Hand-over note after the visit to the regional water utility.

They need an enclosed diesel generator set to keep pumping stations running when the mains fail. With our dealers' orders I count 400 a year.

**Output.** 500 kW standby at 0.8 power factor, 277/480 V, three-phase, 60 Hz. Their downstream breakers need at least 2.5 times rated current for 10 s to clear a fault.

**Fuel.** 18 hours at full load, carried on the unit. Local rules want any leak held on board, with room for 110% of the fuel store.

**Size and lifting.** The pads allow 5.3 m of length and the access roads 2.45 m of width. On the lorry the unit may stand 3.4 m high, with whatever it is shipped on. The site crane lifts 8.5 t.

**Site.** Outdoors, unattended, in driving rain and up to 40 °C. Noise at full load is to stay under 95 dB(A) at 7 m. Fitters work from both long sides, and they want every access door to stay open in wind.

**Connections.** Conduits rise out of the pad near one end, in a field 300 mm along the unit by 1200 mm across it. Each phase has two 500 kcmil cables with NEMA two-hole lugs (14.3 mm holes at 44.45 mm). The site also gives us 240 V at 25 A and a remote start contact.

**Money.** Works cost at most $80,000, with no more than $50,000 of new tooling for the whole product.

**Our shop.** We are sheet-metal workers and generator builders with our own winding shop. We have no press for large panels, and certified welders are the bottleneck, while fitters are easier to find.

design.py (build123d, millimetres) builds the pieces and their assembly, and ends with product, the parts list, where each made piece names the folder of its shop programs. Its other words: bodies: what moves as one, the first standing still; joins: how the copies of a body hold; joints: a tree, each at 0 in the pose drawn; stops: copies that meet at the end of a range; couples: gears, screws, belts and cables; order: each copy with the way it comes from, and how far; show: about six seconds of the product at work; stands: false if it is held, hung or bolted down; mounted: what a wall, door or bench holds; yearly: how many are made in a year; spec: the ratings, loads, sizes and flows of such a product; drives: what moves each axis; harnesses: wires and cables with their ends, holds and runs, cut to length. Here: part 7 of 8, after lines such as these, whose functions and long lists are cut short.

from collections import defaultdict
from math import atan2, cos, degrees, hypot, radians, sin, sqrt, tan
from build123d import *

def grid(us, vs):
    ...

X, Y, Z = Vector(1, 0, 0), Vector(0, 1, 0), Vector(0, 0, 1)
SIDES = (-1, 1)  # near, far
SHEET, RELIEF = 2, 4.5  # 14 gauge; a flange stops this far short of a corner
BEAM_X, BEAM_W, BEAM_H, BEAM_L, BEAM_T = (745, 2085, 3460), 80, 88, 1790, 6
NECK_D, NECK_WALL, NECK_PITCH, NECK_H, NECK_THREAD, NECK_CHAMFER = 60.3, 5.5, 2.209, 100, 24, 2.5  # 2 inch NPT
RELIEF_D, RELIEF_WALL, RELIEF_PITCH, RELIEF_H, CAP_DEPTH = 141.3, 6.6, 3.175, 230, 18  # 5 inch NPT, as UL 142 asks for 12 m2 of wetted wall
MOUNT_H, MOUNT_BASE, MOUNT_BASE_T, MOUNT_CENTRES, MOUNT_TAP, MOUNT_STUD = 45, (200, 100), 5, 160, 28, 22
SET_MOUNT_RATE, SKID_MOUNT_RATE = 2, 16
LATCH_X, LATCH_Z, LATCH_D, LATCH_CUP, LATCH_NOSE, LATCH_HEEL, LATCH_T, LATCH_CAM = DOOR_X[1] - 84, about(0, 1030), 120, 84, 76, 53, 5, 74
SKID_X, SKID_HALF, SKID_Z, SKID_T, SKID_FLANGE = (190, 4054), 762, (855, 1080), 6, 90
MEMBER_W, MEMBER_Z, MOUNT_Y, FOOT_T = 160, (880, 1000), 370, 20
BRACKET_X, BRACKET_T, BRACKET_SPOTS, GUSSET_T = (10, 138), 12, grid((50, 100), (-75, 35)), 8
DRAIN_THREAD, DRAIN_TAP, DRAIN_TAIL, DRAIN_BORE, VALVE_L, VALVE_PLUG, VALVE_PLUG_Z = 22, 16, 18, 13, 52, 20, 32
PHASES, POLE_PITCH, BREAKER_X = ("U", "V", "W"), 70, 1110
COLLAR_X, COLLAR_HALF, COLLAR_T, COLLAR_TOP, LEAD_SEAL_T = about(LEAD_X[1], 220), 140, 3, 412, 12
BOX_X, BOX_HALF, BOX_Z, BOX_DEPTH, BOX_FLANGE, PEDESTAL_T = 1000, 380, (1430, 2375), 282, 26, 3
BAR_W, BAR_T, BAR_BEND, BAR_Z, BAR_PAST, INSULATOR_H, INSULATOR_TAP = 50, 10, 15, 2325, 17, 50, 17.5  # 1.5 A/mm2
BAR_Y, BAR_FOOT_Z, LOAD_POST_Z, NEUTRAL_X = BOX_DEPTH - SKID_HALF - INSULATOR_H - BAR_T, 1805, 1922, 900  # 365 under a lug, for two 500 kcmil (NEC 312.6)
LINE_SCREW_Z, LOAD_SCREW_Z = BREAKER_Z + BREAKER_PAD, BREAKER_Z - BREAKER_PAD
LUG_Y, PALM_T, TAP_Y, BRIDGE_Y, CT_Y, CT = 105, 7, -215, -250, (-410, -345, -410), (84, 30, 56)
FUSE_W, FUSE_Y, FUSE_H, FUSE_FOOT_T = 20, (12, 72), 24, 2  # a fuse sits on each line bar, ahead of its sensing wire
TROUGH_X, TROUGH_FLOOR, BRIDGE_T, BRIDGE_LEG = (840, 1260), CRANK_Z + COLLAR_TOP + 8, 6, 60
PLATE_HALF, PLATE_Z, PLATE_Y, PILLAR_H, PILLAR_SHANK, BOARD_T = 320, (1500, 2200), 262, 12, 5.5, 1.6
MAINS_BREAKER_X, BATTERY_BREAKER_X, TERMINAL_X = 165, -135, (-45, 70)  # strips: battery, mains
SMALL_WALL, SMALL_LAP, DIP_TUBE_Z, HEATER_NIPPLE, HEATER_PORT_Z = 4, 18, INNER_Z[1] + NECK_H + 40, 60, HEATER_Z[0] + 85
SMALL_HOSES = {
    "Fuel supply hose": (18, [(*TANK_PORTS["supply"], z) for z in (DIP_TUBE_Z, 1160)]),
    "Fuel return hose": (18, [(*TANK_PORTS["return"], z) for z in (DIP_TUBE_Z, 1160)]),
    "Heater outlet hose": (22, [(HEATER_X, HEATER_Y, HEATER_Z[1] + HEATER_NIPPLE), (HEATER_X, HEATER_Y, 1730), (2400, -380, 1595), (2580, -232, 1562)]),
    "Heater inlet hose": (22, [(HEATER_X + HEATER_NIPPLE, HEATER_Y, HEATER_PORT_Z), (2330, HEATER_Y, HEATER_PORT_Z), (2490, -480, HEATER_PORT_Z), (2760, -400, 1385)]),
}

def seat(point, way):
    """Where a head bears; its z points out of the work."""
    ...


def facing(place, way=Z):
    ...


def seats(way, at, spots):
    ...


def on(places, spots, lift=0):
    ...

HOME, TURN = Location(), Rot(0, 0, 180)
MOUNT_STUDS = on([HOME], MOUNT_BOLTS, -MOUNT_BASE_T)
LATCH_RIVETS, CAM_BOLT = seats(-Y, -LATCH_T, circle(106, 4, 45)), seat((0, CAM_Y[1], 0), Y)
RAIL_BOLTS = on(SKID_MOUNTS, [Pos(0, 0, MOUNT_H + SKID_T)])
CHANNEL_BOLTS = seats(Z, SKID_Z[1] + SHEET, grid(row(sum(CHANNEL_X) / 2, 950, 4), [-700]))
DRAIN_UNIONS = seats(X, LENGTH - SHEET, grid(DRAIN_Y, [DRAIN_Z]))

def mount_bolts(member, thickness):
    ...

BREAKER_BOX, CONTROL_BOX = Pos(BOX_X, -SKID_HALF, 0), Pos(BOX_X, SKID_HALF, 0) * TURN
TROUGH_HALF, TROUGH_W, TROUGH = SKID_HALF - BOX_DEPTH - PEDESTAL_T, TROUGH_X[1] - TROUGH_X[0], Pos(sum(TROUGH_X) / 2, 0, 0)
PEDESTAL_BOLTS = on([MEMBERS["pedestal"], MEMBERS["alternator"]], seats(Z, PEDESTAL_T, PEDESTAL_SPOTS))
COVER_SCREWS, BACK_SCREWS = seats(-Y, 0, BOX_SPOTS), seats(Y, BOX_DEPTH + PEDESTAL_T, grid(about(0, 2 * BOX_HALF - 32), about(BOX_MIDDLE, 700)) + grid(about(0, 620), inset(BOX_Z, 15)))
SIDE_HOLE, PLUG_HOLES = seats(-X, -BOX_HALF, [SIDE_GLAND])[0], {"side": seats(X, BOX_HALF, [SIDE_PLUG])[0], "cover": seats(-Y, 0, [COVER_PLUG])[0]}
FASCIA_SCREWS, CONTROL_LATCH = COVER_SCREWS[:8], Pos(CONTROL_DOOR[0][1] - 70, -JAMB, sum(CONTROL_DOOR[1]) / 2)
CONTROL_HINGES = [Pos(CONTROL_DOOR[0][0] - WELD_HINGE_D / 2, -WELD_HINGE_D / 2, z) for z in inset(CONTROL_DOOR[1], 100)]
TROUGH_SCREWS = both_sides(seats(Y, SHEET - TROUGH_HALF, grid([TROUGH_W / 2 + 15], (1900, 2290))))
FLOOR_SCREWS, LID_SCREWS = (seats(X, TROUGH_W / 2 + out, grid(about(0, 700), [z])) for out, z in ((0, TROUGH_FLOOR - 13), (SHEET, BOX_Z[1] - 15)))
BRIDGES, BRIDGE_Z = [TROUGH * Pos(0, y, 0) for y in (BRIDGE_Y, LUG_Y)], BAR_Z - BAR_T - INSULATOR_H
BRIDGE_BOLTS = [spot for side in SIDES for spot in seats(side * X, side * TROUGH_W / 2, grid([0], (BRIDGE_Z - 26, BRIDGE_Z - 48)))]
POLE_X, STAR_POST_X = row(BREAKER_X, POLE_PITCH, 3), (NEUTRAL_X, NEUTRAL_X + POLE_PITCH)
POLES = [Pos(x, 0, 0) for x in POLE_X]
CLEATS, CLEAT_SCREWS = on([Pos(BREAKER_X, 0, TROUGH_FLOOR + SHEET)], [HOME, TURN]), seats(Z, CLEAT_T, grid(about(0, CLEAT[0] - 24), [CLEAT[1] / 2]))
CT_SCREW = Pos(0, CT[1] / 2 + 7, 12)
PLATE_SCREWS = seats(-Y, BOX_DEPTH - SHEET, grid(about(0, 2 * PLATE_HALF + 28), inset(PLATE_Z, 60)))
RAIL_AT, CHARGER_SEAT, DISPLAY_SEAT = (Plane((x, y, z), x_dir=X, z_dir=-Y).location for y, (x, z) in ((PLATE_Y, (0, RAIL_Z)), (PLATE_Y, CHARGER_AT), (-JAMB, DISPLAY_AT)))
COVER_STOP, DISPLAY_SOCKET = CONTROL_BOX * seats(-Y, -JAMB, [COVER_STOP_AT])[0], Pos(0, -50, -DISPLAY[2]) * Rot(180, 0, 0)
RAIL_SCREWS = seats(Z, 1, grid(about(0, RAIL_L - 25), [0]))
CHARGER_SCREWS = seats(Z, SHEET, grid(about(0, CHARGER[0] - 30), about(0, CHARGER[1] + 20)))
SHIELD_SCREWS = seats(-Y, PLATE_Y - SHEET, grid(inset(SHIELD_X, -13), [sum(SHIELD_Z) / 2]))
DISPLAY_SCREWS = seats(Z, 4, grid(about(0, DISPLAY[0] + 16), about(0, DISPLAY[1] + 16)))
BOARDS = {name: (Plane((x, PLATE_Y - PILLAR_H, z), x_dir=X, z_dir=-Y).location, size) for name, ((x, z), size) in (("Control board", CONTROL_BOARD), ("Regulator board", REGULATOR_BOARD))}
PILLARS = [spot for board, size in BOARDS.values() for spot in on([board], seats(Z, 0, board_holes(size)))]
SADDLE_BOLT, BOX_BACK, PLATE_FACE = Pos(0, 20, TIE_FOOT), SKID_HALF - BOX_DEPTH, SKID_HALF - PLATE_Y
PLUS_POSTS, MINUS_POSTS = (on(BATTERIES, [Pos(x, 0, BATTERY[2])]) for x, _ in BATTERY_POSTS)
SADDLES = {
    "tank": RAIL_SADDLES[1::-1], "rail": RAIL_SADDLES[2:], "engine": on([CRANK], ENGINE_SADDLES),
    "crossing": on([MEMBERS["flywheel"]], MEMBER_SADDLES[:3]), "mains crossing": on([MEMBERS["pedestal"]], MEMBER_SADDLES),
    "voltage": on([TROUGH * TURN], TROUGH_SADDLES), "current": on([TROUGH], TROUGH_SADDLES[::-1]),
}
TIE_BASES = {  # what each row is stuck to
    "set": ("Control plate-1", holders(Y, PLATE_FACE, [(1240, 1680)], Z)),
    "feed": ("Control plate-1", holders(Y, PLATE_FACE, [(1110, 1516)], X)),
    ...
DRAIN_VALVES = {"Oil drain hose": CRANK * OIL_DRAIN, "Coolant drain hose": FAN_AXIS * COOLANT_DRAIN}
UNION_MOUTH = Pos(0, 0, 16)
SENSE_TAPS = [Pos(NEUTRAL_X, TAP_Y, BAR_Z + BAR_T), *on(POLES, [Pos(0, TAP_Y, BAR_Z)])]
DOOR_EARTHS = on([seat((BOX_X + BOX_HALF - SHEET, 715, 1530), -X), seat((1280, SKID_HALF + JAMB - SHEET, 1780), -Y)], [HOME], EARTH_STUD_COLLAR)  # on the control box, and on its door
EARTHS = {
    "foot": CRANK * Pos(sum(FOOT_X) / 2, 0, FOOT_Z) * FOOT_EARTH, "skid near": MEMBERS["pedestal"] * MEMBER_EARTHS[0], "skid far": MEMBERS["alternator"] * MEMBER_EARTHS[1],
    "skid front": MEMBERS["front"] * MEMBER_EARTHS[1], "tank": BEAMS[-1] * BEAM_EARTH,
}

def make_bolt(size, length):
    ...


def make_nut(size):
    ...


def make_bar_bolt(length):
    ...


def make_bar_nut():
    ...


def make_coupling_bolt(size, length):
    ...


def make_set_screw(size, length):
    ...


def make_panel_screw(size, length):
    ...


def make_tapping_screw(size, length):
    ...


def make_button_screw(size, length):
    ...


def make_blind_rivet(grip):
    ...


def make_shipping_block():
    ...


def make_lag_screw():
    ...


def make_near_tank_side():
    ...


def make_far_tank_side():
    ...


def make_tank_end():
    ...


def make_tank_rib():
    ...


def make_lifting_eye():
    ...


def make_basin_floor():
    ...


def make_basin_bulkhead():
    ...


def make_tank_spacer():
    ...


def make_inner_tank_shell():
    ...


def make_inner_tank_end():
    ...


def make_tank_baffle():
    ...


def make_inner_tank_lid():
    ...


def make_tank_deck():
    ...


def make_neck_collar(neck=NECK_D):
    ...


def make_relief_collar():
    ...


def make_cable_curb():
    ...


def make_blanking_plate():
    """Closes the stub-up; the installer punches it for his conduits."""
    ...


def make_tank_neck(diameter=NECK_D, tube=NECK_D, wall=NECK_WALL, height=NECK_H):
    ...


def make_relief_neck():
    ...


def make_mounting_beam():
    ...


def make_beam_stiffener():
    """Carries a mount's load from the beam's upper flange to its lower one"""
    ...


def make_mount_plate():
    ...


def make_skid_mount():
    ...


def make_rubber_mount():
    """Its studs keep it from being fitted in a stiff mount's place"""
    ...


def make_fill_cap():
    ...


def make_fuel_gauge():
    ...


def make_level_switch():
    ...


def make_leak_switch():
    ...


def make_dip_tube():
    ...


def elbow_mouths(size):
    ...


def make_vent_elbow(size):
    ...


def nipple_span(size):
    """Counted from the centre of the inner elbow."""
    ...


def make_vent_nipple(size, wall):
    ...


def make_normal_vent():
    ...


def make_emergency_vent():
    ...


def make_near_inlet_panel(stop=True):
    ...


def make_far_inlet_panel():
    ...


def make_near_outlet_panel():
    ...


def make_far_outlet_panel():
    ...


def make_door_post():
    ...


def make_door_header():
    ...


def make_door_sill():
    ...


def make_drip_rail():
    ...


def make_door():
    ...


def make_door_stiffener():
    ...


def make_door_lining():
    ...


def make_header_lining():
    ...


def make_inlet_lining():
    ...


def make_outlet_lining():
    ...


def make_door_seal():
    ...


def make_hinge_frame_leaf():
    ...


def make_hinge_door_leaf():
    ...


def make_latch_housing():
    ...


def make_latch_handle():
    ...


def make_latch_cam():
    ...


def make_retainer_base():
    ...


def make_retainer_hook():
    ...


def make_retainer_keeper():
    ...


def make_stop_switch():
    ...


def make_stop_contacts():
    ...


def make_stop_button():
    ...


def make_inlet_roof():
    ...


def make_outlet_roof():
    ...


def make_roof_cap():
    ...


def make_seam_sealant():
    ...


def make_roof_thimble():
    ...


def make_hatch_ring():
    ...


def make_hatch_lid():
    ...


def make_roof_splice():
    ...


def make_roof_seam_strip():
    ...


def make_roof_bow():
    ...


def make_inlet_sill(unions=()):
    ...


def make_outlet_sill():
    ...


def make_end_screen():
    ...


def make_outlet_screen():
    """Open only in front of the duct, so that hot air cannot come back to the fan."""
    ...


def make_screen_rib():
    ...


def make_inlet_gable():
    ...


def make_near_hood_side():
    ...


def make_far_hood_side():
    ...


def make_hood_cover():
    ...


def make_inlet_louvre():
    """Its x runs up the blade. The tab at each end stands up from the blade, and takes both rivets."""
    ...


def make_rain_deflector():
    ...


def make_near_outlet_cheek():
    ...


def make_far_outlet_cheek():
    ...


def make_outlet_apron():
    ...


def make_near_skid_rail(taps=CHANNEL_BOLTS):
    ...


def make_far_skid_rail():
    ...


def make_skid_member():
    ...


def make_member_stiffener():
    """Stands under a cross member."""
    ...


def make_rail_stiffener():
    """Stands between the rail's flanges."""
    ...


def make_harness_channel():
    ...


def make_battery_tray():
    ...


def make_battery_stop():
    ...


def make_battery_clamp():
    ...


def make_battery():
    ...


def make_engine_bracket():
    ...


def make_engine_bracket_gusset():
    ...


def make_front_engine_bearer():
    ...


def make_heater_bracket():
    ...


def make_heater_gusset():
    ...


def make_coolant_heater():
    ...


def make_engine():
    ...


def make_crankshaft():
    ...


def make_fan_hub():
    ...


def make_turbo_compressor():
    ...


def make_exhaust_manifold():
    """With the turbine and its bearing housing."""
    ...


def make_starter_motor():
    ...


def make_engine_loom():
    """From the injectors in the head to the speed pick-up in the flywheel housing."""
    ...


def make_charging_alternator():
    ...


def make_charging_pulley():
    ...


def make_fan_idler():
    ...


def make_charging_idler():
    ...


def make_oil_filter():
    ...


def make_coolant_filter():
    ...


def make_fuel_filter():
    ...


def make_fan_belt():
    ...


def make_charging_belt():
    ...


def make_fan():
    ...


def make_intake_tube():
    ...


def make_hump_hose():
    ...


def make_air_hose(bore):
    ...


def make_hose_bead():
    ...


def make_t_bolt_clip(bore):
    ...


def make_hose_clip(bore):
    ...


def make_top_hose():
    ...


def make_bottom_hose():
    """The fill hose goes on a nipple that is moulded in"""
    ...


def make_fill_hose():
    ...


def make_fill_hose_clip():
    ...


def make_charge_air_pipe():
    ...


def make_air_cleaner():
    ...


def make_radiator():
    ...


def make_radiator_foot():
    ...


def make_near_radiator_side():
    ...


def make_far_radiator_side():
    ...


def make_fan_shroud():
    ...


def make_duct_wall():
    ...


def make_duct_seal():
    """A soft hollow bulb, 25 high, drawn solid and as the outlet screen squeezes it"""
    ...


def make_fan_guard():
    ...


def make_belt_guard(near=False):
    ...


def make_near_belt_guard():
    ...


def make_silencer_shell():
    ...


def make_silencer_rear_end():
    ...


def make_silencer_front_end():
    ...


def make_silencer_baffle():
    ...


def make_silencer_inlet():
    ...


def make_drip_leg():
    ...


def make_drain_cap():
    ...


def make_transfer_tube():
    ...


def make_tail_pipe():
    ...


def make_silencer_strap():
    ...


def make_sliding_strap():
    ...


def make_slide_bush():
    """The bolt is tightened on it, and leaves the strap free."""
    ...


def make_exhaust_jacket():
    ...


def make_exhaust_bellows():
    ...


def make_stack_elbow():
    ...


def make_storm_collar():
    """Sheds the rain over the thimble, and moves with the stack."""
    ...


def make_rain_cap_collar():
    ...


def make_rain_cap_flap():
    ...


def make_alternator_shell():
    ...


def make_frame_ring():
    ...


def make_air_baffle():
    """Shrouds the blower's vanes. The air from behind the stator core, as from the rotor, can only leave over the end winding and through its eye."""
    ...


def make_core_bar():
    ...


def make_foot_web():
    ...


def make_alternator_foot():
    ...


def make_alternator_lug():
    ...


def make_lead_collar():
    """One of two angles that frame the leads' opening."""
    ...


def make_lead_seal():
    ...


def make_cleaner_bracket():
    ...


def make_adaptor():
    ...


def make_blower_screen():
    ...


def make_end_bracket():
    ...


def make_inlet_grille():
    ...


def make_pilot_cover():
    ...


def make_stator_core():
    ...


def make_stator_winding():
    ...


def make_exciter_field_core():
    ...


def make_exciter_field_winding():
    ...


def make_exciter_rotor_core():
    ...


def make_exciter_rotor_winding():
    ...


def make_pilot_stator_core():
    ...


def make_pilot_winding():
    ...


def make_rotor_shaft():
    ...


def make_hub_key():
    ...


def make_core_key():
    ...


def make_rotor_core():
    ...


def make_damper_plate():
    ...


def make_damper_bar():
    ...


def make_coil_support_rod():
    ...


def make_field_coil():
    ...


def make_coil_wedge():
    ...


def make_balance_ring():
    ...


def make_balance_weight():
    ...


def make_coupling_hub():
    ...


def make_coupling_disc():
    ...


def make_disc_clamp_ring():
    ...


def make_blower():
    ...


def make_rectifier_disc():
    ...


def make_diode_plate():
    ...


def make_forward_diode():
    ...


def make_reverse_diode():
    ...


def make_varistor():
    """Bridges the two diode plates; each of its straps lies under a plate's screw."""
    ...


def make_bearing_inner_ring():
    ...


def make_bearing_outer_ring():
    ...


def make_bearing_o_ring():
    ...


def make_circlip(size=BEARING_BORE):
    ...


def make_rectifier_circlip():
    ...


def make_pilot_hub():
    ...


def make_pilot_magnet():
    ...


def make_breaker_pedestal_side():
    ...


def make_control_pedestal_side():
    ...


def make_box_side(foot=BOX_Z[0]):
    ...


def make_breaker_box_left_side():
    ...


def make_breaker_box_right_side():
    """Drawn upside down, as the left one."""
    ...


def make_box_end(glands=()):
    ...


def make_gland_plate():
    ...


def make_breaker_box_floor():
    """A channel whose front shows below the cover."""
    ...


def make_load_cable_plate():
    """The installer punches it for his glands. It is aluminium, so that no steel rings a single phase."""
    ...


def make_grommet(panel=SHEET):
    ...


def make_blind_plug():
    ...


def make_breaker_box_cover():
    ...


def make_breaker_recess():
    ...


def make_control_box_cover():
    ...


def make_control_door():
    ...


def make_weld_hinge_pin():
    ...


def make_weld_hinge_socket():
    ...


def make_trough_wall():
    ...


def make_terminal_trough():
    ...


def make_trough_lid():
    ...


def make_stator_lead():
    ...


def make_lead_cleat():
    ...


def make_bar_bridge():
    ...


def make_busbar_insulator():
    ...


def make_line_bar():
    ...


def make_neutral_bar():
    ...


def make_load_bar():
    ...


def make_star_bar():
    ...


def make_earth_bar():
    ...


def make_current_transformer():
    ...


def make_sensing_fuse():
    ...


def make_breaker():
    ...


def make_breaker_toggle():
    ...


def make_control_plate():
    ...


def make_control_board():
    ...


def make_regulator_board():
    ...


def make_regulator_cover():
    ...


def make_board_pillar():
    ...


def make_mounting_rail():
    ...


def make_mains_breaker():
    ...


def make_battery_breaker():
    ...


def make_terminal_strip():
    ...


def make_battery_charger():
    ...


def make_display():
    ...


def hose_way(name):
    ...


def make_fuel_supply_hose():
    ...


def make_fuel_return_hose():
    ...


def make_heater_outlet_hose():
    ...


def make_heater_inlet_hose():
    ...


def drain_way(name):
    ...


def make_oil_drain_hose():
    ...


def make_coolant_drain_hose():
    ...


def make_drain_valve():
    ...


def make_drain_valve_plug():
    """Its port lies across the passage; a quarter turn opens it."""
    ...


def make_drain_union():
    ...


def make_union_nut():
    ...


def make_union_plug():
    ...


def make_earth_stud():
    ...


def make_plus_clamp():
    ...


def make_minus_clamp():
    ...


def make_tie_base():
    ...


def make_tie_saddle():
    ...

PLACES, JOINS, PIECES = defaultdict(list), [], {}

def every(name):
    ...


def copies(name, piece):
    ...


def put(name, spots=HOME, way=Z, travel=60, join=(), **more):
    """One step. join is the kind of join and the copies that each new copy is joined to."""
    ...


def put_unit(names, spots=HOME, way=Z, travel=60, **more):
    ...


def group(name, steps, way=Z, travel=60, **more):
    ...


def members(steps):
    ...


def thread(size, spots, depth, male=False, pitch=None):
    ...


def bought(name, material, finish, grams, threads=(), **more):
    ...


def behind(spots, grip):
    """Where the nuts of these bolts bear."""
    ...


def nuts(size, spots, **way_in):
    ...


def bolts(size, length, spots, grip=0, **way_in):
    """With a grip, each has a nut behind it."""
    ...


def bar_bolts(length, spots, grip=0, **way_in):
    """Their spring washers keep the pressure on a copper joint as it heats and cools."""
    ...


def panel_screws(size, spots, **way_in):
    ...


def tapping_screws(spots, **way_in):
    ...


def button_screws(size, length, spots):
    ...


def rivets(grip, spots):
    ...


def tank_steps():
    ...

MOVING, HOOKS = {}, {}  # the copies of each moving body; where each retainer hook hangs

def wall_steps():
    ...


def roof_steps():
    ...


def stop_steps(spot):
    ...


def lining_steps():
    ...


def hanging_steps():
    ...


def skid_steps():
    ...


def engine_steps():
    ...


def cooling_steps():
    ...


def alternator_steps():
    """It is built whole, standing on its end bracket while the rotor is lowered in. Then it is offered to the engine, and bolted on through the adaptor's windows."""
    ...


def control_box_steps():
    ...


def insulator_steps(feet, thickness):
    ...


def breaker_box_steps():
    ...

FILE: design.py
def control_steps():
    box, rail, clip = CONTROL_BOX, CONTROL_BOX * RAIL_AT, ("snap", "Mounting rail-1")
    plate = [put("Control plate", box), put("Board pillar", on([box], PILLARS), Y, join=("press", "Control plate-1"))]
    return [
        *group("control plate", plate, Y, 300), put("Mounting rail", rail, Y, 300), put("Battery charger", box * CHARGER_SEAT, Y, 300),
        *bolts(5, 10, on([box], PLATE_SCREWS)), *tapping_screws(on([box], on([RAIL_AT], RAIL_SCREWS) + on([CHARGER_SEAT], CHARGER_SCREWS))),
        put("Mains breaker", rail * Pos(MAINS_BREAKER_X, 0, 0), Y, 300, clip), put("Battery breaker", rail * Pos(BATTERY_BREAKER_X, 0, 0), Y, 300, clip),
        put("Terminal strip", [rail * Pos(x, 0, 0) for x in TERMINAL_X], Y, 300, clip),
        *(put(name, box * spot, Y, 300) for name, (spot, _) in BOARDS.items()),
        *button_screws(4, 8, on([box], PILLARS, BOARD_T)),
    ]


def output_steps():
    walls = [TROUGH, TROUGH * TURN]
    trough = [put("Terminal trough", TROUGH), *(put("Trough wall", wall, facing(wall, X)) for wall in walls), *tapping_screws(on(walls, FLOOR_SCREWS))]
    trough += saddle_steps("voltage", "current", on_sheet=True)
    steps = [
        put("Lead seal", Pos(BREAKER_X, 0, TROUGH_FLOOR - LEAD_SEAL_T), Z, 520, ("glue", "Terminal trough-1")),
        *group("control box", control_box_steps(), Z, 1000), *group("trough", trough, Z, 600), *group("breaker box", breaker_box_steps(), path=[-Y * 60, Z * 1000]),
        *bolts(12, 25, PEDESTAL_BOLTS, PEDESTAL_T + SKID_T), *bolts(5, 10, on(walls, TROUGH_SCREWS)), *control_steps(),
        *(put("Lead cleat", cleat, path=[facing(cleat, Y) * 150, Z * 550]) for cleat in CLEATS), *tapping_screws(on(CLEATS, CLEAT_SCREWS)),
    ]
    for name, bridge, xs in zip(("line bridge", "star bridge"), BRIDGES, (POLE_X, STAR_POST_X)):
        feet = seats(Z, BRIDGE_Z, grid(xs, [bridge.position.Y]))
        steps += group(name, [put("Bar bridge", bridge), *insulator_steps(feet, BRIDGE_T)], path=[Y * 60, Z * 200])
    steps += [*bolts(6, 12, on(BRIDGES, BRIDGE_BOLTS)), put("Star bar", Pos(0, LUG_Y, BAR_Z)), put("Neutral bar", Pos(NEUTRAL_X, 0, 0), -Y, 900)]
    for i in (1, 0, 2):
        transformer = POLES[i] * Pos(0, CT_Y[i], BAR_Z)
        steps += group(f"line {PHASES[i]}", [put("Line bar", POLES[i]), put("Current transformer", transformer, Y, 360), *button_screws(5, 12, [transformer * CT_SCREW])], -Y, 700)
    return [
        *steps,
        *bar_bolts(30, seats(-Y, BAR_Y, [*grid(POLE_X, [LINE_SCREW_Z]), (NEUTRAL_X, LOAD_POST_Z)]) + seats(Z, BAR_Z, [*grid(POLE_X, [BRIDGE_Y]), (STAR_POST_X[1], LUG_Y)])),
        *bar_bolts(40, [Pos(NEUTRAL_X, LUG_Y, BAR_Z + BAR_T)]), *bar_bolts(40, seats(Z, BAR_Z, grid(POLE_X, (-LUG_Y, LUG_Y))), BAR_T + PALM_T, then=[X * POLE_PITCH / 2, Y * LUG_Y]),
    ]


def control_door_steps():
    box, hinges, latch = CONTROL_BOX, on([CONTROL_BOX], CONTROL_HINGES), CONTROL_BOX * CONTROL_LATCH
    fascia, door, knuckles = put("Control box cover", box), put("Control door", box, Y), put_unit(("Weld hinge pin", "Weld hinge socket"), hinges, X)
    JOINS.extend([half, leaf, "weld"] for name, leaf in (("Weld hinge pin", "Control box cover-1"), ("Weld hinge socket", "Control door-1")) for half in every(name))
    fittings = [
        put("Earth stud", DOOR_EARTHS[1], -Y, 20, ("weld", "Control door-1")),
        put("Display", box * DISPLAY_SEAT, Y), *tapping_screws(on([box * DISPLAY_SEAT], DISPLAY_SCREWS)), *stop_steps(COVER_STOP), *tie_base_steps("door"),
        put_unit(("Latch housing", "Latch handle"), latch, Y), *rivets(LATCH_T + SHEET, on([latch], LATCH_RIVETS)),
    ]
    cam = [put("Latch cam", latch, -Y, 50), *bolts(6, 12, [latch * CAM_BOLT])]
    MOVING["control latch"] = every("Latch handle")[-1:] + members(cam)
    MOVING["control door"] = [copy for copy in members([door, *fittings]) + every("Weld hinge socket") if copy not in MOVING["control latch"] + MOVING["control stop"]]
    return [fascia, door, knuckles, *fittings, *cam]


def cover_steps():
    front = [put("Breaker box cover", BREAKER_BOX), put("Breaker recess", BREAKER_BOX, Y, join=("weld", "Breaker box cover-1")), put("Blind plug", BREAKER_BOX * PLUG_HOLES["cover"], -Y, 10)]
    return [
        put("Regulator cover", CONTROL_BOX, Y, 300), *tapping_screws(on([CONTROL_BOX], SHIELD_SCREWS)),
        put("Trough lid", TROUGH), *group("breaker cover", front, -Y, 160), *group("control cover", control_door_steps(), Y),
        *tapping_screws(on([TROUGH, TROUGH * TURN], LID_SCREWS)), *tapping_screws(on([BREAKER_BOX], COVER_SCREWS) + on([CONTROL_BOX], FASCIA_SCREWS), then=[-Y * 50]),
    ]


HOLDERS = {}  # the copies of each row of cable holders, with their stations


def clipped_hose(name, bore, points, *stubs, travel=40):
    steps = []
    for end, inward in (map(Vector, points[:2]), map(Vector, points[:-3:-1])):
        way = (inward - end).normalized()
        spot = Plane(end + way * SMALL_LAP / 2, x_dir=way, z_dir=Z if round(way.X) else X).location
        steps.append(put(f"Hose clip {bore + 2 * SMALL_WALL}", spot, way, travel, ("clamp", f"{name}-1")))
    return [*steps, put(name, join=("press", *stubs), in_place="threaded")]  # drawn as stretched over the stubs


def small_hose_steps():
    sources = (*every("Dip tube"), "Coolant heater-1", "Coolant heater-1")
    return [step for (name, (bore, _)), source in zip(SMALL_HOSES.items(), sources) for step in clipped_hose(name, bore, hose_way(name), source, "Engine-1")]


def drain_valve(fluid):
    spot = DRAIN_VALVES[f"{fluid} drain hose"]
    step = put_unit(("Drain valve", "Drain valve plug"), spot, facing(spot))
    MOVING[f"{fluid.lower()} drain"] = step["put"][1:]
    return step


def drain_steps():
    steps = [put("Drain union", DRAIN_UNIONS, X), put("Union nut", DRAIN_UNIONS, -X, 40), put("Union plug", on(DRAIN_UNIONS, [UNION_MOUTH]), X)]
    for name, *stubs in zip(DRAIN_VALVES, every("Drain valve"), every("Drain union")):
        steps += clipped_hose(name, DRAIN_TAIL, drain_way(name), *stubs, travel=200)
    return steps


def saddle_steps(*rows, on_sheet=False):
    steps = []
    for name in rows:
        for spot in SADDLES[name]:
            screw = [spot * SADDLE_BOLT]
            steps += [put("Tie saddle", spot, facing(spot), 15), *(panel_screws(6.3, screw) if on_sheet else bolts(6, 12, screw))]
        HOLDERS[name] = list(zip(every("Tie saddle")[-len(SADDLES[name]) :], SADDLES[name]))
    return steps


def tie_base_steps(name):
    ground, spots = TIE_BASES[name]
    steps = [put("Tie base", spot, facing(spot), 15, ("glue", ground)) for spot in spots]
    HOLDERS[name] = list(zip(members(steps), spots))
    return steps


def holder_steps():
    steps = [step for name in TIE_BASES if name != "door" for step in tie_base_steps(name)]
    for battery, plus, minus in zip(every("Battery"), PLUS_POSTS, MINUS_POSTS):
        steps += [put("Plus clamp", plus, join=("clamp", battery)), put("Minus clamp", minus, join=("clamp", battery))]
    skid = [spot for name, spot in EARTHS.items() if name.startswith("skid")]
    return [
        *steps, put("Sensing fuse", SENSE_TAPS[1:]), *bolts(6, 12, SENSE_TAPS[:1] + on(SENSE_TAPS[1:], [HOME], FUSE_FOOT_T)), *bolts(8, 16, list(EARTHS.values()), singly=True),
        *nuts(8, behind(skid, SKID_T), singly=True, then=[-Z * 130]), *nuts(8, behind([EARTHS["tank"]], BEAM_T), then=[-X * 150]),
    ]


def machine_steps():
    MOVING.update({"breaker": ["Breaker toggle-1"], "outside stop": ["Stop button-1"], "control stop": ["Stop button-2"]})
    return [
        *skid_steps(), *saddle_steps("tank", "rail", "crossing", "mains crossing"),
        *group("engine and alternator", engine_steps() + alternator_steps(), Z, 300),
        *bolts(16, 40, mount_bolts("alternator", FOOT_T), then=[-Y * 130, Z * 60, -Y * 400]),
        *bolts(16, 40, mount_bolts("front", FOOT_T)), *bolts(16, 30, mount_bolts("flywheel", BRACKET_T)),
        *cooling_steps(), *output_steps(),
        put("Harness channel", Pos(0, 0, SKID_Z[1])), *bolts(6, 12, CHANNEL_BOLTS),
    ]


ORDER = [
    *tank_steps(), *group("set", machine_steps(), Z, 300), *bolts(16, 30, RAIL_BOLTS, then=[Z * 143, -X * 110, Y * 80, Z * 160]),
    *small_hose_steps(), *saddle_steps("engine"), *holder_steps(), *wall_steps(), *lining_steps(), *cover_steps(), *hanging_steps(), *roof_steps(),
]


if __name__ == "__main__":
    assembly = Compound(children=[
        *copies("Inner tank shell", make_inner_tank_shell()),  # Inner tank shell
        *copies("Tank baffle", make_tank_baffle()),  # Tank baffle
        *copies("Inner tank end", make_inner_tank_end()),  # Inner tank end
        *copies("Inner tank lid", make_inner_tank_lid()),  # Inner tank lid
        *copies("Tank neck", make_tank_neck()),  # Tank neck
        *copies("Relief neck", make_relief_neck()),  # Relief neck
        *copies("Tank spacer", make_tank_spacer()),  # Tank spacer
        *copies("Basin floor", make_basin_floor()),  # Basin floor
        *copies("Basin bulkhead", make_basin_bulkhead()),  # Basin bulkhead
        *copies("Near tank side", make_near_tank_side()),  # Near tank side
        *copies("Far tank side", make_far_tank_side()),  # Far tank side
        *copies("Tank end", make_tank_end()),  # Tank end
        *copies("Tank deck", make_tank_deck()),  # Tank deck
        *copies("Neck collar", make_neck_collar()),  # Neck collar
        *copies("Relief collar", make_relief_collar()),  # Relief collar
        *copies("Cable curb", make_cable_curb()),  # Cable curb
        *copies("Tank rib", make_tank_rib()),  # Tank rib
        *copies("Lifting eye", make_lifting_eye()),  # Lifting eye
        *copies("Mounting beam", make_mounting_beam()),  # Mounting beam
        *copies("Beam stiffener", make_beam_stiffener()),  # Beam stiffener
        *copies("Mount plate", make_mount_plate()),  # Mount plate
        *copies("Shipping block", make_shipping_block()),  # Shipping block
        *copies("Lag screw", make_lag_screw()),  # Lag screw
        *copies("Fill cap", make_fill_cap()),  # Fill cap
        *copies("Fuel gauge", make_fuel_gauge()),  # Fuel gauge
        *copies("Level switch", make_level_switch()),  # Level switch
        *copies("Leak switch", make_leak_switch()),  # Leak switch
        *copies("Dip tube", make_dip_tube()),  # Dip tube
        *copies("Normal vent elbow", make_vent_elbow(NECK_D)),  # Normal vent elbow
        *copies("Emergency vent elbow", make_vent_elbow(RELIEF_D)),  # Emergency vent elbow
        *copies("Normal vent nipple", make_vent_nipple(NECK_D, NECK_WALL)),  # Normal vent nipple
        *copies("Emergency vent nipple", make_vent_nipple(RELIEF_D, RELIEF_WALL)),  # Emergency vent nipple
        *copies("Normal vent", make_normal_vent()),  # Normal vent
        *copies("Emergency vent", make_emergency_vent()),  # Emergency vent
        *copies("Blanking plate", make_blanking_plate()),  # Blanking plate
        *copies("Bolt M5x10", make_bolt(5, 10)),  # Bolt M5x10
        *copies("Skid mount", make_skid_mount()),  # Skid mount
        *copies("Bolt M12x25", make_bolt(12, 25)),  # Bolt M12x25
        *copies("Near skid rail", make_near_skid_rail()),  # Near skid rail
        *copies("Skid member", make_skid_member()),  # Skid member
        *copies("Far skid rail", make_far_skid_rail()),  # Far skid rail
        *copies("Member stiffener", make_member_stiffener()),  # Member stiffener
        *copies("Rail stiffener", make_rail_stiffener()),  # Rail stiffener
        *copies("Battery tray", make_battery_tray()),  # Battery tray
        *copies("Battery stop", make_battery_stop()),  # Battery stop
        *copies("Rubber mount", make_rubber_mount()),  # Rubber mount
        *copies("Nut M12", make_nut(12)),  # Nut M12
        *copies("Tie saddle", make_tie_saddle()),  # Tie saddle
        *copies("Bolt M6x12", make_bolt(6, 12)),  # Bolt M6x12
        *copies("Engine", make_engine()),  # Engine
        *copies("Crankshaft", make_crankshaft()),  # Crankshaft
        *copies("Turbo compressor", make_turbo_compressor()),  # Turbo compressor
        *copies("Engine loom", make_engine_loom()),  # Engine loom
        *copies("Exhaust manifold", make_exhaust_manifold()),  # Exhaust manifold
        *copies("Starter motor", make_starter_motor()),  # Starter motor
        *copies("Charging alternator", make_charging_alternator()),  # Charging alternator
        *copies("Charging pulley", make_charging_pulley()),  # Charging pulley
        *copies("Fan idler", make_fan_idler()),  # Fan idler
        *copies("Charging idler", make_charging_idler()),  # Charging idler
        *copies("Fan hub", make_fan_hub()),  # Fan hub
        *copies("Oil filter", make_oil_filter()),  # Oil filter
        *copies("Coolant filter", make_coolant_filter()),  # Coolant filter
        *copies("Fuel filter", make_fuel_filter()),  # Fuel filter
        *copies("Engine bracket", make_engine_bracket()),  # Engine bracket
        *copies("Engine bracket gusset", make_engine_bracket_gusset()),  # Engine bracket gusset
        *copies("Fan", make_fan()),  # Fan
        *copies("Bolt M10x25", make_bolt(10, 25)),  # Bolt M10x25
        *copies("Bolt M16x40", make_bolt(16, 40)),  # Bolt M16x40
        *copies("Front engine bearer", make_front_engine_bearer()),  # Front engine bearer
        *copies("Charging belt", make_charging_belt()),  # Charging belt
        *copies("Fan belt", make_fan_belt()),  # Fan belt
        *copies("Drain valve", make_drain_valve()),  # Drain valve
        *copies("Drain valve plug", make_drain_valve_plug()),  # Drain valve plug
        *copies("Rotor core", make_rotor_core()),  # Rotor core
        *copies("Damper bar", make_damper_bar()),  # Damper bar
        *copies("Damper plate", make_damper_plate()),  # Damper plate
        *copies("Coil support rod", make_coil_support_rod()),  # Coil support rod
        *copies("Field coil", make_field_coil()),  # Field coil
        *copies("Coil wedge", make_coil_wedge()),  # Coil wedge
        *copies("Balance ring", make_balance_ring()),  # Balance ring
        *copies("Exciter rotor core", make_exciter_rotor_core()),  # Exciter rotor core
        *copies("Exciter rotor winding", make_exciter_rotor_winding()),  # Exciter rotor winding
        *copies("Rotor shaft", make_rotor_shaft()),  # Rotor shaft
        *copies("Hub key", make_hub_key()),  # Hub key
        *copies("Core key", make_core_key()),  # Core key
        *copies("Rectifier disc", make_rectifier_disc()),  # Rectifier disc
        *copies("Rectifier circlip", make_rectifier_circlip()),  # Rectifier circlip
        *copies("Diode plate", make_diode_plate()),  # Diode plate
        *copies("Varistor", make_varistor()),  # Varistor
        *copies("Bolt M6x20", make_bolt(6, 20)),  # Bolt M6x20
        *copies("Forward diode", make_forward_diode()),  # Forward diode
        *copies("Reverse diode", make_reverse_diode()),  # Reverse diode
        *copies("Blower", make_blower()),  # Blower
        *copies("Coupling hub", make_coupling_hub()),  # Coupling hub
        *copies("Coupling disc", make_coupling_disc()),  # Coupling disc
        *copies("Disc clamp ring", make_disc_clamp_ring()),  # Disc clamp ring
        *copies("Coupling bolt M20x50", make_coupling_bolt(20, 50)),  # Coupling bolt M20x50
        *copies("Bearing inner ring", make_bearing_inner_ring()),  # Bearing inner ring
        *copies("Bearing outer ring", make_bearing_outer_ring()),  # Bearing outer ring
        *copies("Circlip", make_circlip()),  # Circlip
        *copies("Balance weight", make_balance_weight()),  # Balance weight
        *copies("Pilot hub", make_pilot_hub()),  # Pilot hub
        *copies("Pilot magnet", make_pilot_magnet()),  # Pilot magnet
        *copies("End bracket", make_end_bracket()),  # End bracket
        *copies("Bearing O-ring", make_bearing_o_ring()),  # Bearing O-ring
        *copies("Exciter field core", make_exciter_field_core()),  # Exciter field core
        *copies("Exciter field winding", make_exciter_field_winding()),  # Exciter field winding
        *copies("Pilot stator core", make_pilot_stator_core()),  # Pilot stator core
        *copies("Pilot winding", make_pilot_winding()),  # Pilot winding
        *copies("Set screw M8x16", make_set_screw(8, 16)),  # Set screw M8x16
        *copies("Adaptor", make_adaptor()),  # Adaptor
        *copies("Bolt M10x30", make_bolt(10, 30)),  # Bolt M10x30
        *copies("Coupling bolt M12x30", make_coupling_bolt(12, 30)),  # Coupling bolt M12x30
        *copies("Stator core", make_stator_core()),  # Stator core
        *copies("Core bar", make_core_bar()),  # Core bar
        *copies("Alternator shell", make_alternator_shell()),  # Alternator shell
        *copies("Frame ring", make_frame_ring()),  # Frame ring
        *copies("Air baffle", make_air_baffle()),  # Air baffle
        *copies("Foot web", make_foot_web()),  # Foot web
        *copies("Alternator foot", make_alternator_foot()),  # Alternator foot
        *copies("Alternator lug", make_alternator_lug()),  # Alternator lug
        *copies("Cleaner bracket", make_cleaner_bracket()),  # Cleaner bracket
        *copies("Lead collar", make_lead_collar()),  # Lead collar
        *copies("Stator winding", make_stator_winding()),  # Stator winding
        *copies("Stator lead", make_stator_lead()),  # Stator lead
        *copies("Bolt M12x40", make_bolt(12, 40)),  # Bolt M12x40
        *copies("Pilot cover", make_pilot_cover()),  # Pilot cover
        *copies("Inlet grille", make_inlet_grille()),  # Inlet grille
        *copies("Blower screen", make_blower_screen()),  # Blower screen
        *copies("Bolt M16x30", make_bolt(16, 30)),  # Bolt M16x30
        *copies("Hump hose", make_hump_hose()),  # Hump hose
        *copies("Air hose 170", make_air_hose(170)),  # Air hose 170
        *copies("Hose clip 182", make_hose_clip(182)),  # Hose clip 182
        *copies("Intake tube", make_intake_tube()),  # Intake tube
        *copies("Air cleaner", make_air_cleaner()),  # Air cleaner
        *copies("Bolt M10x20", make_bolt(10, 20)),  # Bolt M10x20
        *copies("Exhaust bellows", make_exhaust_bellows()),  # Exhaust bellows
        *copies("Air hose 100", make_air_hose(100)),  # Air hose 100
        *copies("Hose clip 112", make_t_bolt_clip(112)),  # Hose clip 112
        *copies("Charge air pipe", make_charge_air_pipe()),  # Charge air pipe
        *copies("Hose bead", make_hose_bead()),  # Hose bead
        *copies("Top hose", make_top_hose()),  # Top hose
        *copies("Hose clip 76", make_hose_clip(76)),  # Hose clip 76
        *copies("Bottom hose", make_bottom_hose()),  # Bottom hose
        *copies("Fill hose", make_fill_hose()),  # Fill hose
        *copies("Fill hose clip", make_fill_hose_clip()),  # Fill hose clip
        *copies("Hose clip 33", make_hose_clip(33)),  # Hose clip 33
        *copies("Radiator", make_radiator()),  # Radiator
        *copies("Near radiator side", make_near_radiator_side()),  # Near radiator side
        *copies("Far radiator side", make_far_radiator_side()),  # Far radiator side
        *copies("Radiator foot", make_radiator_foot()),  # Radiator foot
        *copies("Fan shroud", make_fan_shroud()),  # Fan shroud
        *copies("Panel screw 8x19", make_panel_screw(8, 19)),  # Panel screw 8x19
        *copies("Duct wall", make_duct_wall()),  # Duct wall
        *copies("Duct seal", make_duct_seal()),  # Duct seal
        *copies("Bolt M8x16", make_bolt(8, 16)),  # Bolt M8x16
        *copies("Fan guard", make_fan_guard()),  # Fan guard
        *copies("Panel screw 6.3x19", make_panel_screw(6.3, 19)),  # Panel screw 6.3x19
        *copies("Belt guard", make_belt_guard()),  # Belt guard
        *copies("Near belt guard", make_near_belt_guard()),  # Near belt guard
        *copies("Heater bracket", make_heater_bracket()),  # Heater bracket
        *copies("Heater gusset", make_heater_gusset()),  # Heater gusset
        *copies("Coolant heater", make_coolant_heater()),  # Coolant heater
        *copies("Bolt M8x20", make_bolt(8, 20)),  # Bolt M8x20
        *copies("Nut M8", make_nut(8)),  # Nut M8
        *copies("Battery", make_battery()),  # Battery
        *copies("Battery clamp", make_battery_clamp()),  # Battery clamp
        *copies("Bolt M8x180", make_bolt(8, 180)),  # Bolt M8x180
        *copies("Terminal trough", make_terminal_trough()),  # Terminal trough
        *copies("Trough wall", make_trough_wall()),  # Trough wall
        *copies("Tapping screw 4.8x13", make_tapping_screw(4.8, 13)),  # Tapping screw 4.8x13
        *copies("Lead seal", make_lead_seal()),  # Lead seal
        *copies("Control pedestal side", make_control_pedestal_side()),  # Control pedestal side
        *copies("Gland plate", make_gland_plate()),  # Gland plate
        *copies("Box end", make_box_end()),  # Box end
        *copies("Box side", make_box_side()),  # Box side
        *copies("Grommet", make_grommet()),  # Grommet
        *copies("Blind plug", make_blind_plug()),  # Blind plug
        *copies("Earth stud", make_earth_stud()),  # Earth stud
        *copies("Pedestal grommet", make_grommet(PEDESTAL_T)),  # Pedestal grommet
        *copies("Breaker box floor", make_breaker_box_floor()),  # Breaker box floor
        *copies("Breaker box left side", make_breaker_box_left_side()),  # Breaker box left side
        *copies("Breaker box right side", make_breaker_box_right_side()),  # Breaker box right side
        *copies("Load cable plate", make_load_cable_plate()),  # Load cable plate
        *copies("Breaker pedestal side", make_breaker_pedestal_side()),  # Breaker pedestal side
        *copies("Breaker", make_breaker()),  # Breaker
        *copies("Breaker toggle", make_breaker_toggle()),  # Breaker toggle
        *copies("Busbar insulator", make_busbar_insulator()),  # Busbar insulator
        *copies("Load bar", make_load_bar()),  # Load bar
        *copies("Earth bar", make_earth_bar()),  # Earth bar
        *copies("Control plate", make_control_plate()),  # Control plate
        *copies("Board pillar", make_board_pillar()),  # Board pillar
        *copies("Mounting rail", make_mounting_rail()),  # Mounting rail
        *copies("Battery charger", make_battery_charger()),  # Battery charger
        *copies("Mains breaker", make_mains_breaker()),  # Mains breaker
        *copies("Battery breaker", make_battery_breaker()),  # Battery breaker
        *copies("Terminal strip", make_terminal_strip()),  # Terminal strip
        *copies("Control board", make_control_board()),  # Control board
        *copies("Regulator board", make_regulator_board()),  # Regulator board
        *copies("Regulator cover", make_regulator_cover()),  # Regulator cover
        *copies("Button screw M4x8", make_button_screw(4, 8)),  # Button screw M4x8
        *copies("Lead cleat", make_lead_cleat()),  # Lead cleat
        *copies("Bar bridge", make_bar_bridge()),  # Bar bridge
        *copies("Star bar", make_star_bar()),  # Star bar
        *copies("Neutral bar", make_neutral_bar()),  # Neutral bar
        *copies("Line bar", make_line_bar()),  # Line bar
        *copies("Current transformer", make_current_transformer()),  # Current transformer
        *copies("Sensing fuse", make_sensing_fuse()),  # Sensing fuse
        *copies("Bar bolt M10x30", make_bar_bolt(30)),  # Bar bolt M10x30
        *copies("Bar bolt M10x40", make_bar_bolt(40)),  # Bar bolt M10x40
        *copies("Bar nut M10", make_bar_nut()),  # Bar nut M10
        *copies("Button screw M5x12", make_button_screw(5, 12)),  # Button screw M5x12
        *copies("Nut M10", make_nut(10)),  # Nut M10
        *copies("Harness channel", make_harness_channel()),  # Harness channel
        *copies("Hose clip 26", make_hose_clip(26)),  # Hose clip 26
        *copies("Fuel supply hose", make_fuel_supply_hose()),  # Fuel supply hose
        *copies("Fuel return hose", make_fuel_return_hose()),  # Fuel return hose
        *copies("Hose clip 30", make_hose_clip(30)),  # Hose clip 30
        *copies("Heater outlet hose", make_heater_outlet_hose()),  # Heater outlet hose
        *copies("Heater inlet hose", make_heater_inlet_hose()),  # Heater inlet hose
        *copies("Tie base", make_tie_base()),  # Tie base
        *copies("Plus clamp", make_plus_clamp()),  # Plus clamp
        *copies("Minus clamp", make_minus_clamp()),  # Minus clamp
        *copies("Inlet sill", make_inlet_sill()),  # Inlet sill
        *copies("Outlet sill", make_outlet_sill()),  # Outlet sill
        *copies("Drain union", make_drain_union()),  # Drain union
        *copies("Union nut", make_union_nut()),  # Union nut
        *copies("Union plug", make_union_plug()),  # Union plug
        *copies("Oil drain hose", make_oil_drain_hose()),  # Oil drain hose
        *copies("Coolant drain hose", make_coolant_drain_hose()),  # Coolant drain hose
        *copies("Near inlet panel", make_near_inlet_panel()),  # Near inlet panel
        *copies("Near outlet panel", make_near_outlet_panel()),  # Near outlet panel
        *copies("Door post", make_door_post()),  # Door post
        *copies("Door sill", make_door_sill()),  # Door sill
        *copies("Door header", make_door_header()),  # Door header

        *copies("Drip rail", make_drip_rail()),  # Drip rail
        *copies("Rain deflector", make_rain_deflector()),  # Rain deflector
        *copies("Far inlet panel", make_far_inlet_panel()),  # Far inlet panel
        *copies("Far outlet panel", make_far_outlet_panel()),  # Far outlet panel
        *copies("End screen", make_end_screen()),  # End screen
        *copies("Outlet screen", make_outlet_screen()),  # Outlet screen
        *copies("Screen rib", make_screen_rib()),  # Screen rib
        *copies("Hood cover", make_hood_cover()),  # Hood cover
        *copies("Near hood side", make_near_hood_side()),  # Near hood side
        *copies("Far hood side", make_far_hood_side()),  # Far hood side
        *copies("Inlet louvre", make_inlet_louvre()),  # Inlet louvre
        *copies("Blind rivet 4", make_blind_rivet(4)),  # Blind rivet 4
        *copies("Outlet apron", make_outlet_apron()),  # Outlet apron
        *copies("Near outlet cheek", make_near_outlet_cheek()),  # Near outlet cheek
        *copies("Far outlet cheek", make_far_outlet_cheek()),  # Far outlet cheek
        *copies("Inlet gable", make_inlet_gable()),  # Inlet gable
        *copies("Retainer base", make_retainer_base()),  # Retainer base
        *copies("Retainer hook", make_retainer_hook()),  # Retainer hook
        *copies("Retainer keeper", make_retainer_keeper()),  # Retainer keeper
        *copies("Inlet lining", make_inlet_lining()),  # Inlet lining
        *copies("Outlet lining", make_outlet_lining()),  # Outlet lining
        *copies("Header lining", make_header_lining()),  # Header lining
        *copies("Stop switch", make_stop_switch()),  # Stop switch
        *copies("Stop button", make_stop_button()),  # Stop button
        *copies("Stop contacts", make_stop_contacts()),  # Stop contacts
        *copies("Breaker box cover", make_breaker_box_cover()),  # Breaker box cover
        *copies("Breaker recess", make_breaker_recess()),  # Breaker recess
        *copies("Control box cover", make_control_box_cover()),  # Control box cover
        *copies("Control door", make_control_door()),  # Control door
        *copies("Weld hinge pin", make_weld_hinge_pin()),  # Weld hinge pin
        *copies("Weld hinge socket", make_weld_hinge_socket()),  # Weld hinge socket
        *copies("Display", make_display()),  # Display
        *copies("Trough lid", make_trough_lid()),  # Trough lid
        *copies("Door seal", make_door_seal()),  # Door seal
        *copies("Door", make_door()),  # Door
        *copies("Door stiffener", make_door_stiffener()),  # Door stiffener
        *copies("Hinge frame leaf", make_hinge_frame_leaf()),  # Hinge frame leaf
        *copies("Hinge door leaf", make_hinge_door_leaf()),  # Hinge door leaf
        *copies("Button screw M4x6", make_button_screw(4, 6)),  # Button screw M4x6
        *copies("Door lining", make_door_lining()),  # Door lining
        *copies("Latch housing", make_latch_housing()),  # Latch housing
        *copies("Latch handle", make_latch_handle()),  # Latch handle
        *copies("Blind rivet 7", make_blind_rivet(7)),  # Blind rivet 7
        *copies("Latch cam", make_latch_cam()),  # Latch cam
        *copies("Outlet roof", make_outlet_roof()),  # Outlet roof
        *copies("Inlet roof", make_inlet_roof()),  # Inlet roof
        *copies("Roof cap", make_roof_cap()),  # Roof cap
        *copies("Roof bow", make_roof_bow()),  # Roof bow
        *copies("Roof splice", make_roof_splice()),  # Roof splice
        *copies("Roof seam strip", make_roof_seam_strip()),  # Roof seam strip
        *copies("Seam sealant", make_seam_sealant()),  # Seam sealant
        *copies("Roof thimble", make_roof_thimble()),  # Roof thimble
        *copies("Hatch ring", make_hatch_ring()),  # Hatch ring
        *copies("Hatch lid", make_hatch_lid()),  # Hatch lid
        *copies("Tail pipe", make_tail_pipe()),  # Tail pipe
        *copies("Silencer baffle", make_silencer_baffle()),  # Silencer baffle
        *copies("Transfer tube", make_transfer_tube()),  # Transfer tube
        *copies("Silencer shell", make_silencer_shell()),  # Silencer shell
        *copies("Silencer rear end", make_silencer_rear_end()),  # Silencer rear end
        *copies("Silencer front end", make_silencer_front_end()),  # Silencer front end
        *copies("Silencer inlet", make_silencer_inlet()),  # Silencer inlet
        *copies("Drip leg", make_drip_leg()),  # Drip leg
        *copies("Drain cap", make_drain_cap()),  # Drain cap
        *copies("Stack elbow", make_stack_elbow()),  # Stack elbow
        *copies("Silencer strap", make_silencer_strap()),  # Silencer strap
        *copies("Sliding strap", make_sliding_strap()),  # Sliding strap
        *copies("Slide bush", make_slide_bush()),  # Slide bush
        *copies("Exhaust jacket", make_exhaust_jacket()),  # Exhaust jacket
        *copies("Storm collar", make_storm_collar()),  # Storm collar
        *copies("Rain cap collar", make_rain_cap_collar()),  # Rain cap collar
        *copies("Rain cap flap", make_rain_cap_flap()),  # Rain cap flap
    ])


GREEN, BLACK, STAINLESS, RUBBER = "#0c8a70 paint", "#1d1f23 paint", "stainless steel", "black rubber"


def made(material, finish, *names):
    return {name: {"folder": name.lower().replace(" ", "_"), "material": material, "finish": finish} for name in names}


def vent_fittings(kind, inches, size, pitch, elbow_grams, nipple_grams):
    ends = [seat(X * x, side * X) for side, x in zip(SIDES, nipple_span(size))]
    return {
        f"{kind} vent elbow": bought(f"malleable iron elbow, {inches} inch NPT", "cast iron", BLACK, elbow_grams, thread(size, elbow_mouths(size), CAP_DEPTH, pitch=pitch)),
        f"{kind} vent nipple": bought(f"pipe nipple, {inches} inch NPT", "steel", BLACK, nipple_grams, thread(size, ends, CAP_DEPTH, True, pitch)),
    }


NECK_FEMALE, MOUNT_FEMALE = thread(NECK_D, [HOME], CAP_DEPTH, pitch=NECK_PITCH), thread(16, [Pos(0, 0, MOUNT_H)], MOUNT_TAP)
PIECES |= {
    **made("mild steel S235", BLACK, "Near tank side", "Far tank side", "Tank end", "Tank rib", "Lifting eye", "Basin floor", "Basin bulkhead", "Tank deck"),
    **made("mild steel S235", BLACK, "Tank neck", "Relief neck", "Neck collar", "Relief collar", "Cable curb", "Blanking plate"),
    **made("mild steel S235", "steel", "Inner tank shell", "Inner tank end", "Tank baffle", "Inner tank lid", "Tank spacer"),
    **made("mild steel S235", GREEN, "Mounting beam", "Beam stiffener", "Mount plate"),
    **made("pine", "pine", "Shipping block"),
    "Lag screw": bought("hex washer head lag screw 12 x 70", "steel", "zinc steel", 95, thread(12, [HOME], 70, True, -5)),
    "Skid mount": bought(f"stiff captive anti-vibration mount, 2400 kg, {SKID_MOUNT_RATE} kN/mm, M16, holes at 160", "steel", "zinc steel", 2200, MOUNT_FEMALE),
    "Rubber mount": bought(
        f"soft captive anti-vibration mount, 1200 kg, {SET_MOUNT_RATE} kN/mm, M16, M12 studs at 160", "steel", "zinc steel", 1900, MOUNT_FEMALE + thread(12, MOUNT_STUDS, MOUNT_STUD, True),
    ),
    "Fill cap": bought("lockable fuel fill cap, 2 inch NPT", "cast iron", "zinc steel", 550, NECK_FEMALE),
    "Fuel gauge": bought("mechanical float gauge, 2 inch NPT, 630 long", "aluminium", "aluminium", 600, NECK_FEMALE),
    "Level switch": bought("float switch, high and low level, 24 V 0.5 A, 2 inch NPT", "stainless steel 304", STAINLESS, 800, NECK_FEMALE),
    "Leak switch": bought("leak float switch, 24 V 0.5 A, 2 inch NPT", "stainless steel 304", STAINLESS, 800, NECK_FEMALE),
    "Dip tube": bought("fuel dip tube 18 x 625, 2 inch NPT", "steel", "zinc steel", 1000, NECK_FEMALE),
    "Normal vent": bought("mushroom tank vent with riser, 2 inch NPT", "aluminium", "aluminium", 950, thread(NECK_D, [HOME], CAP_DEPTH, True, NECK_PITCH)),
    "Emergency vent": bought("weighted emergency vent, 5 inch NPT", "cast iron", "zinc steel", 6500, thread(RELIEF_D, [HOME], CAP_DEPTH, True, RELIEF_PITCH)),
    **vent_fittings("Normal", 2, NECK_D, NECK_PITCH, 950, 1400),
    **vent_fittings("Emergency", 5, RELIEF_D, RELIEF_PITCH, 5500, 1700),
}


HINGE, LATCH, RETAINER = "stainless pin hinge 105, tapped M4", "recessed locking wing-handle cam latch", "stainless T door holder 95"
STOP = "mushroom emergency stop switch 22 mm on a yellow plate, latching, 2 NC, 24 V 6 A"
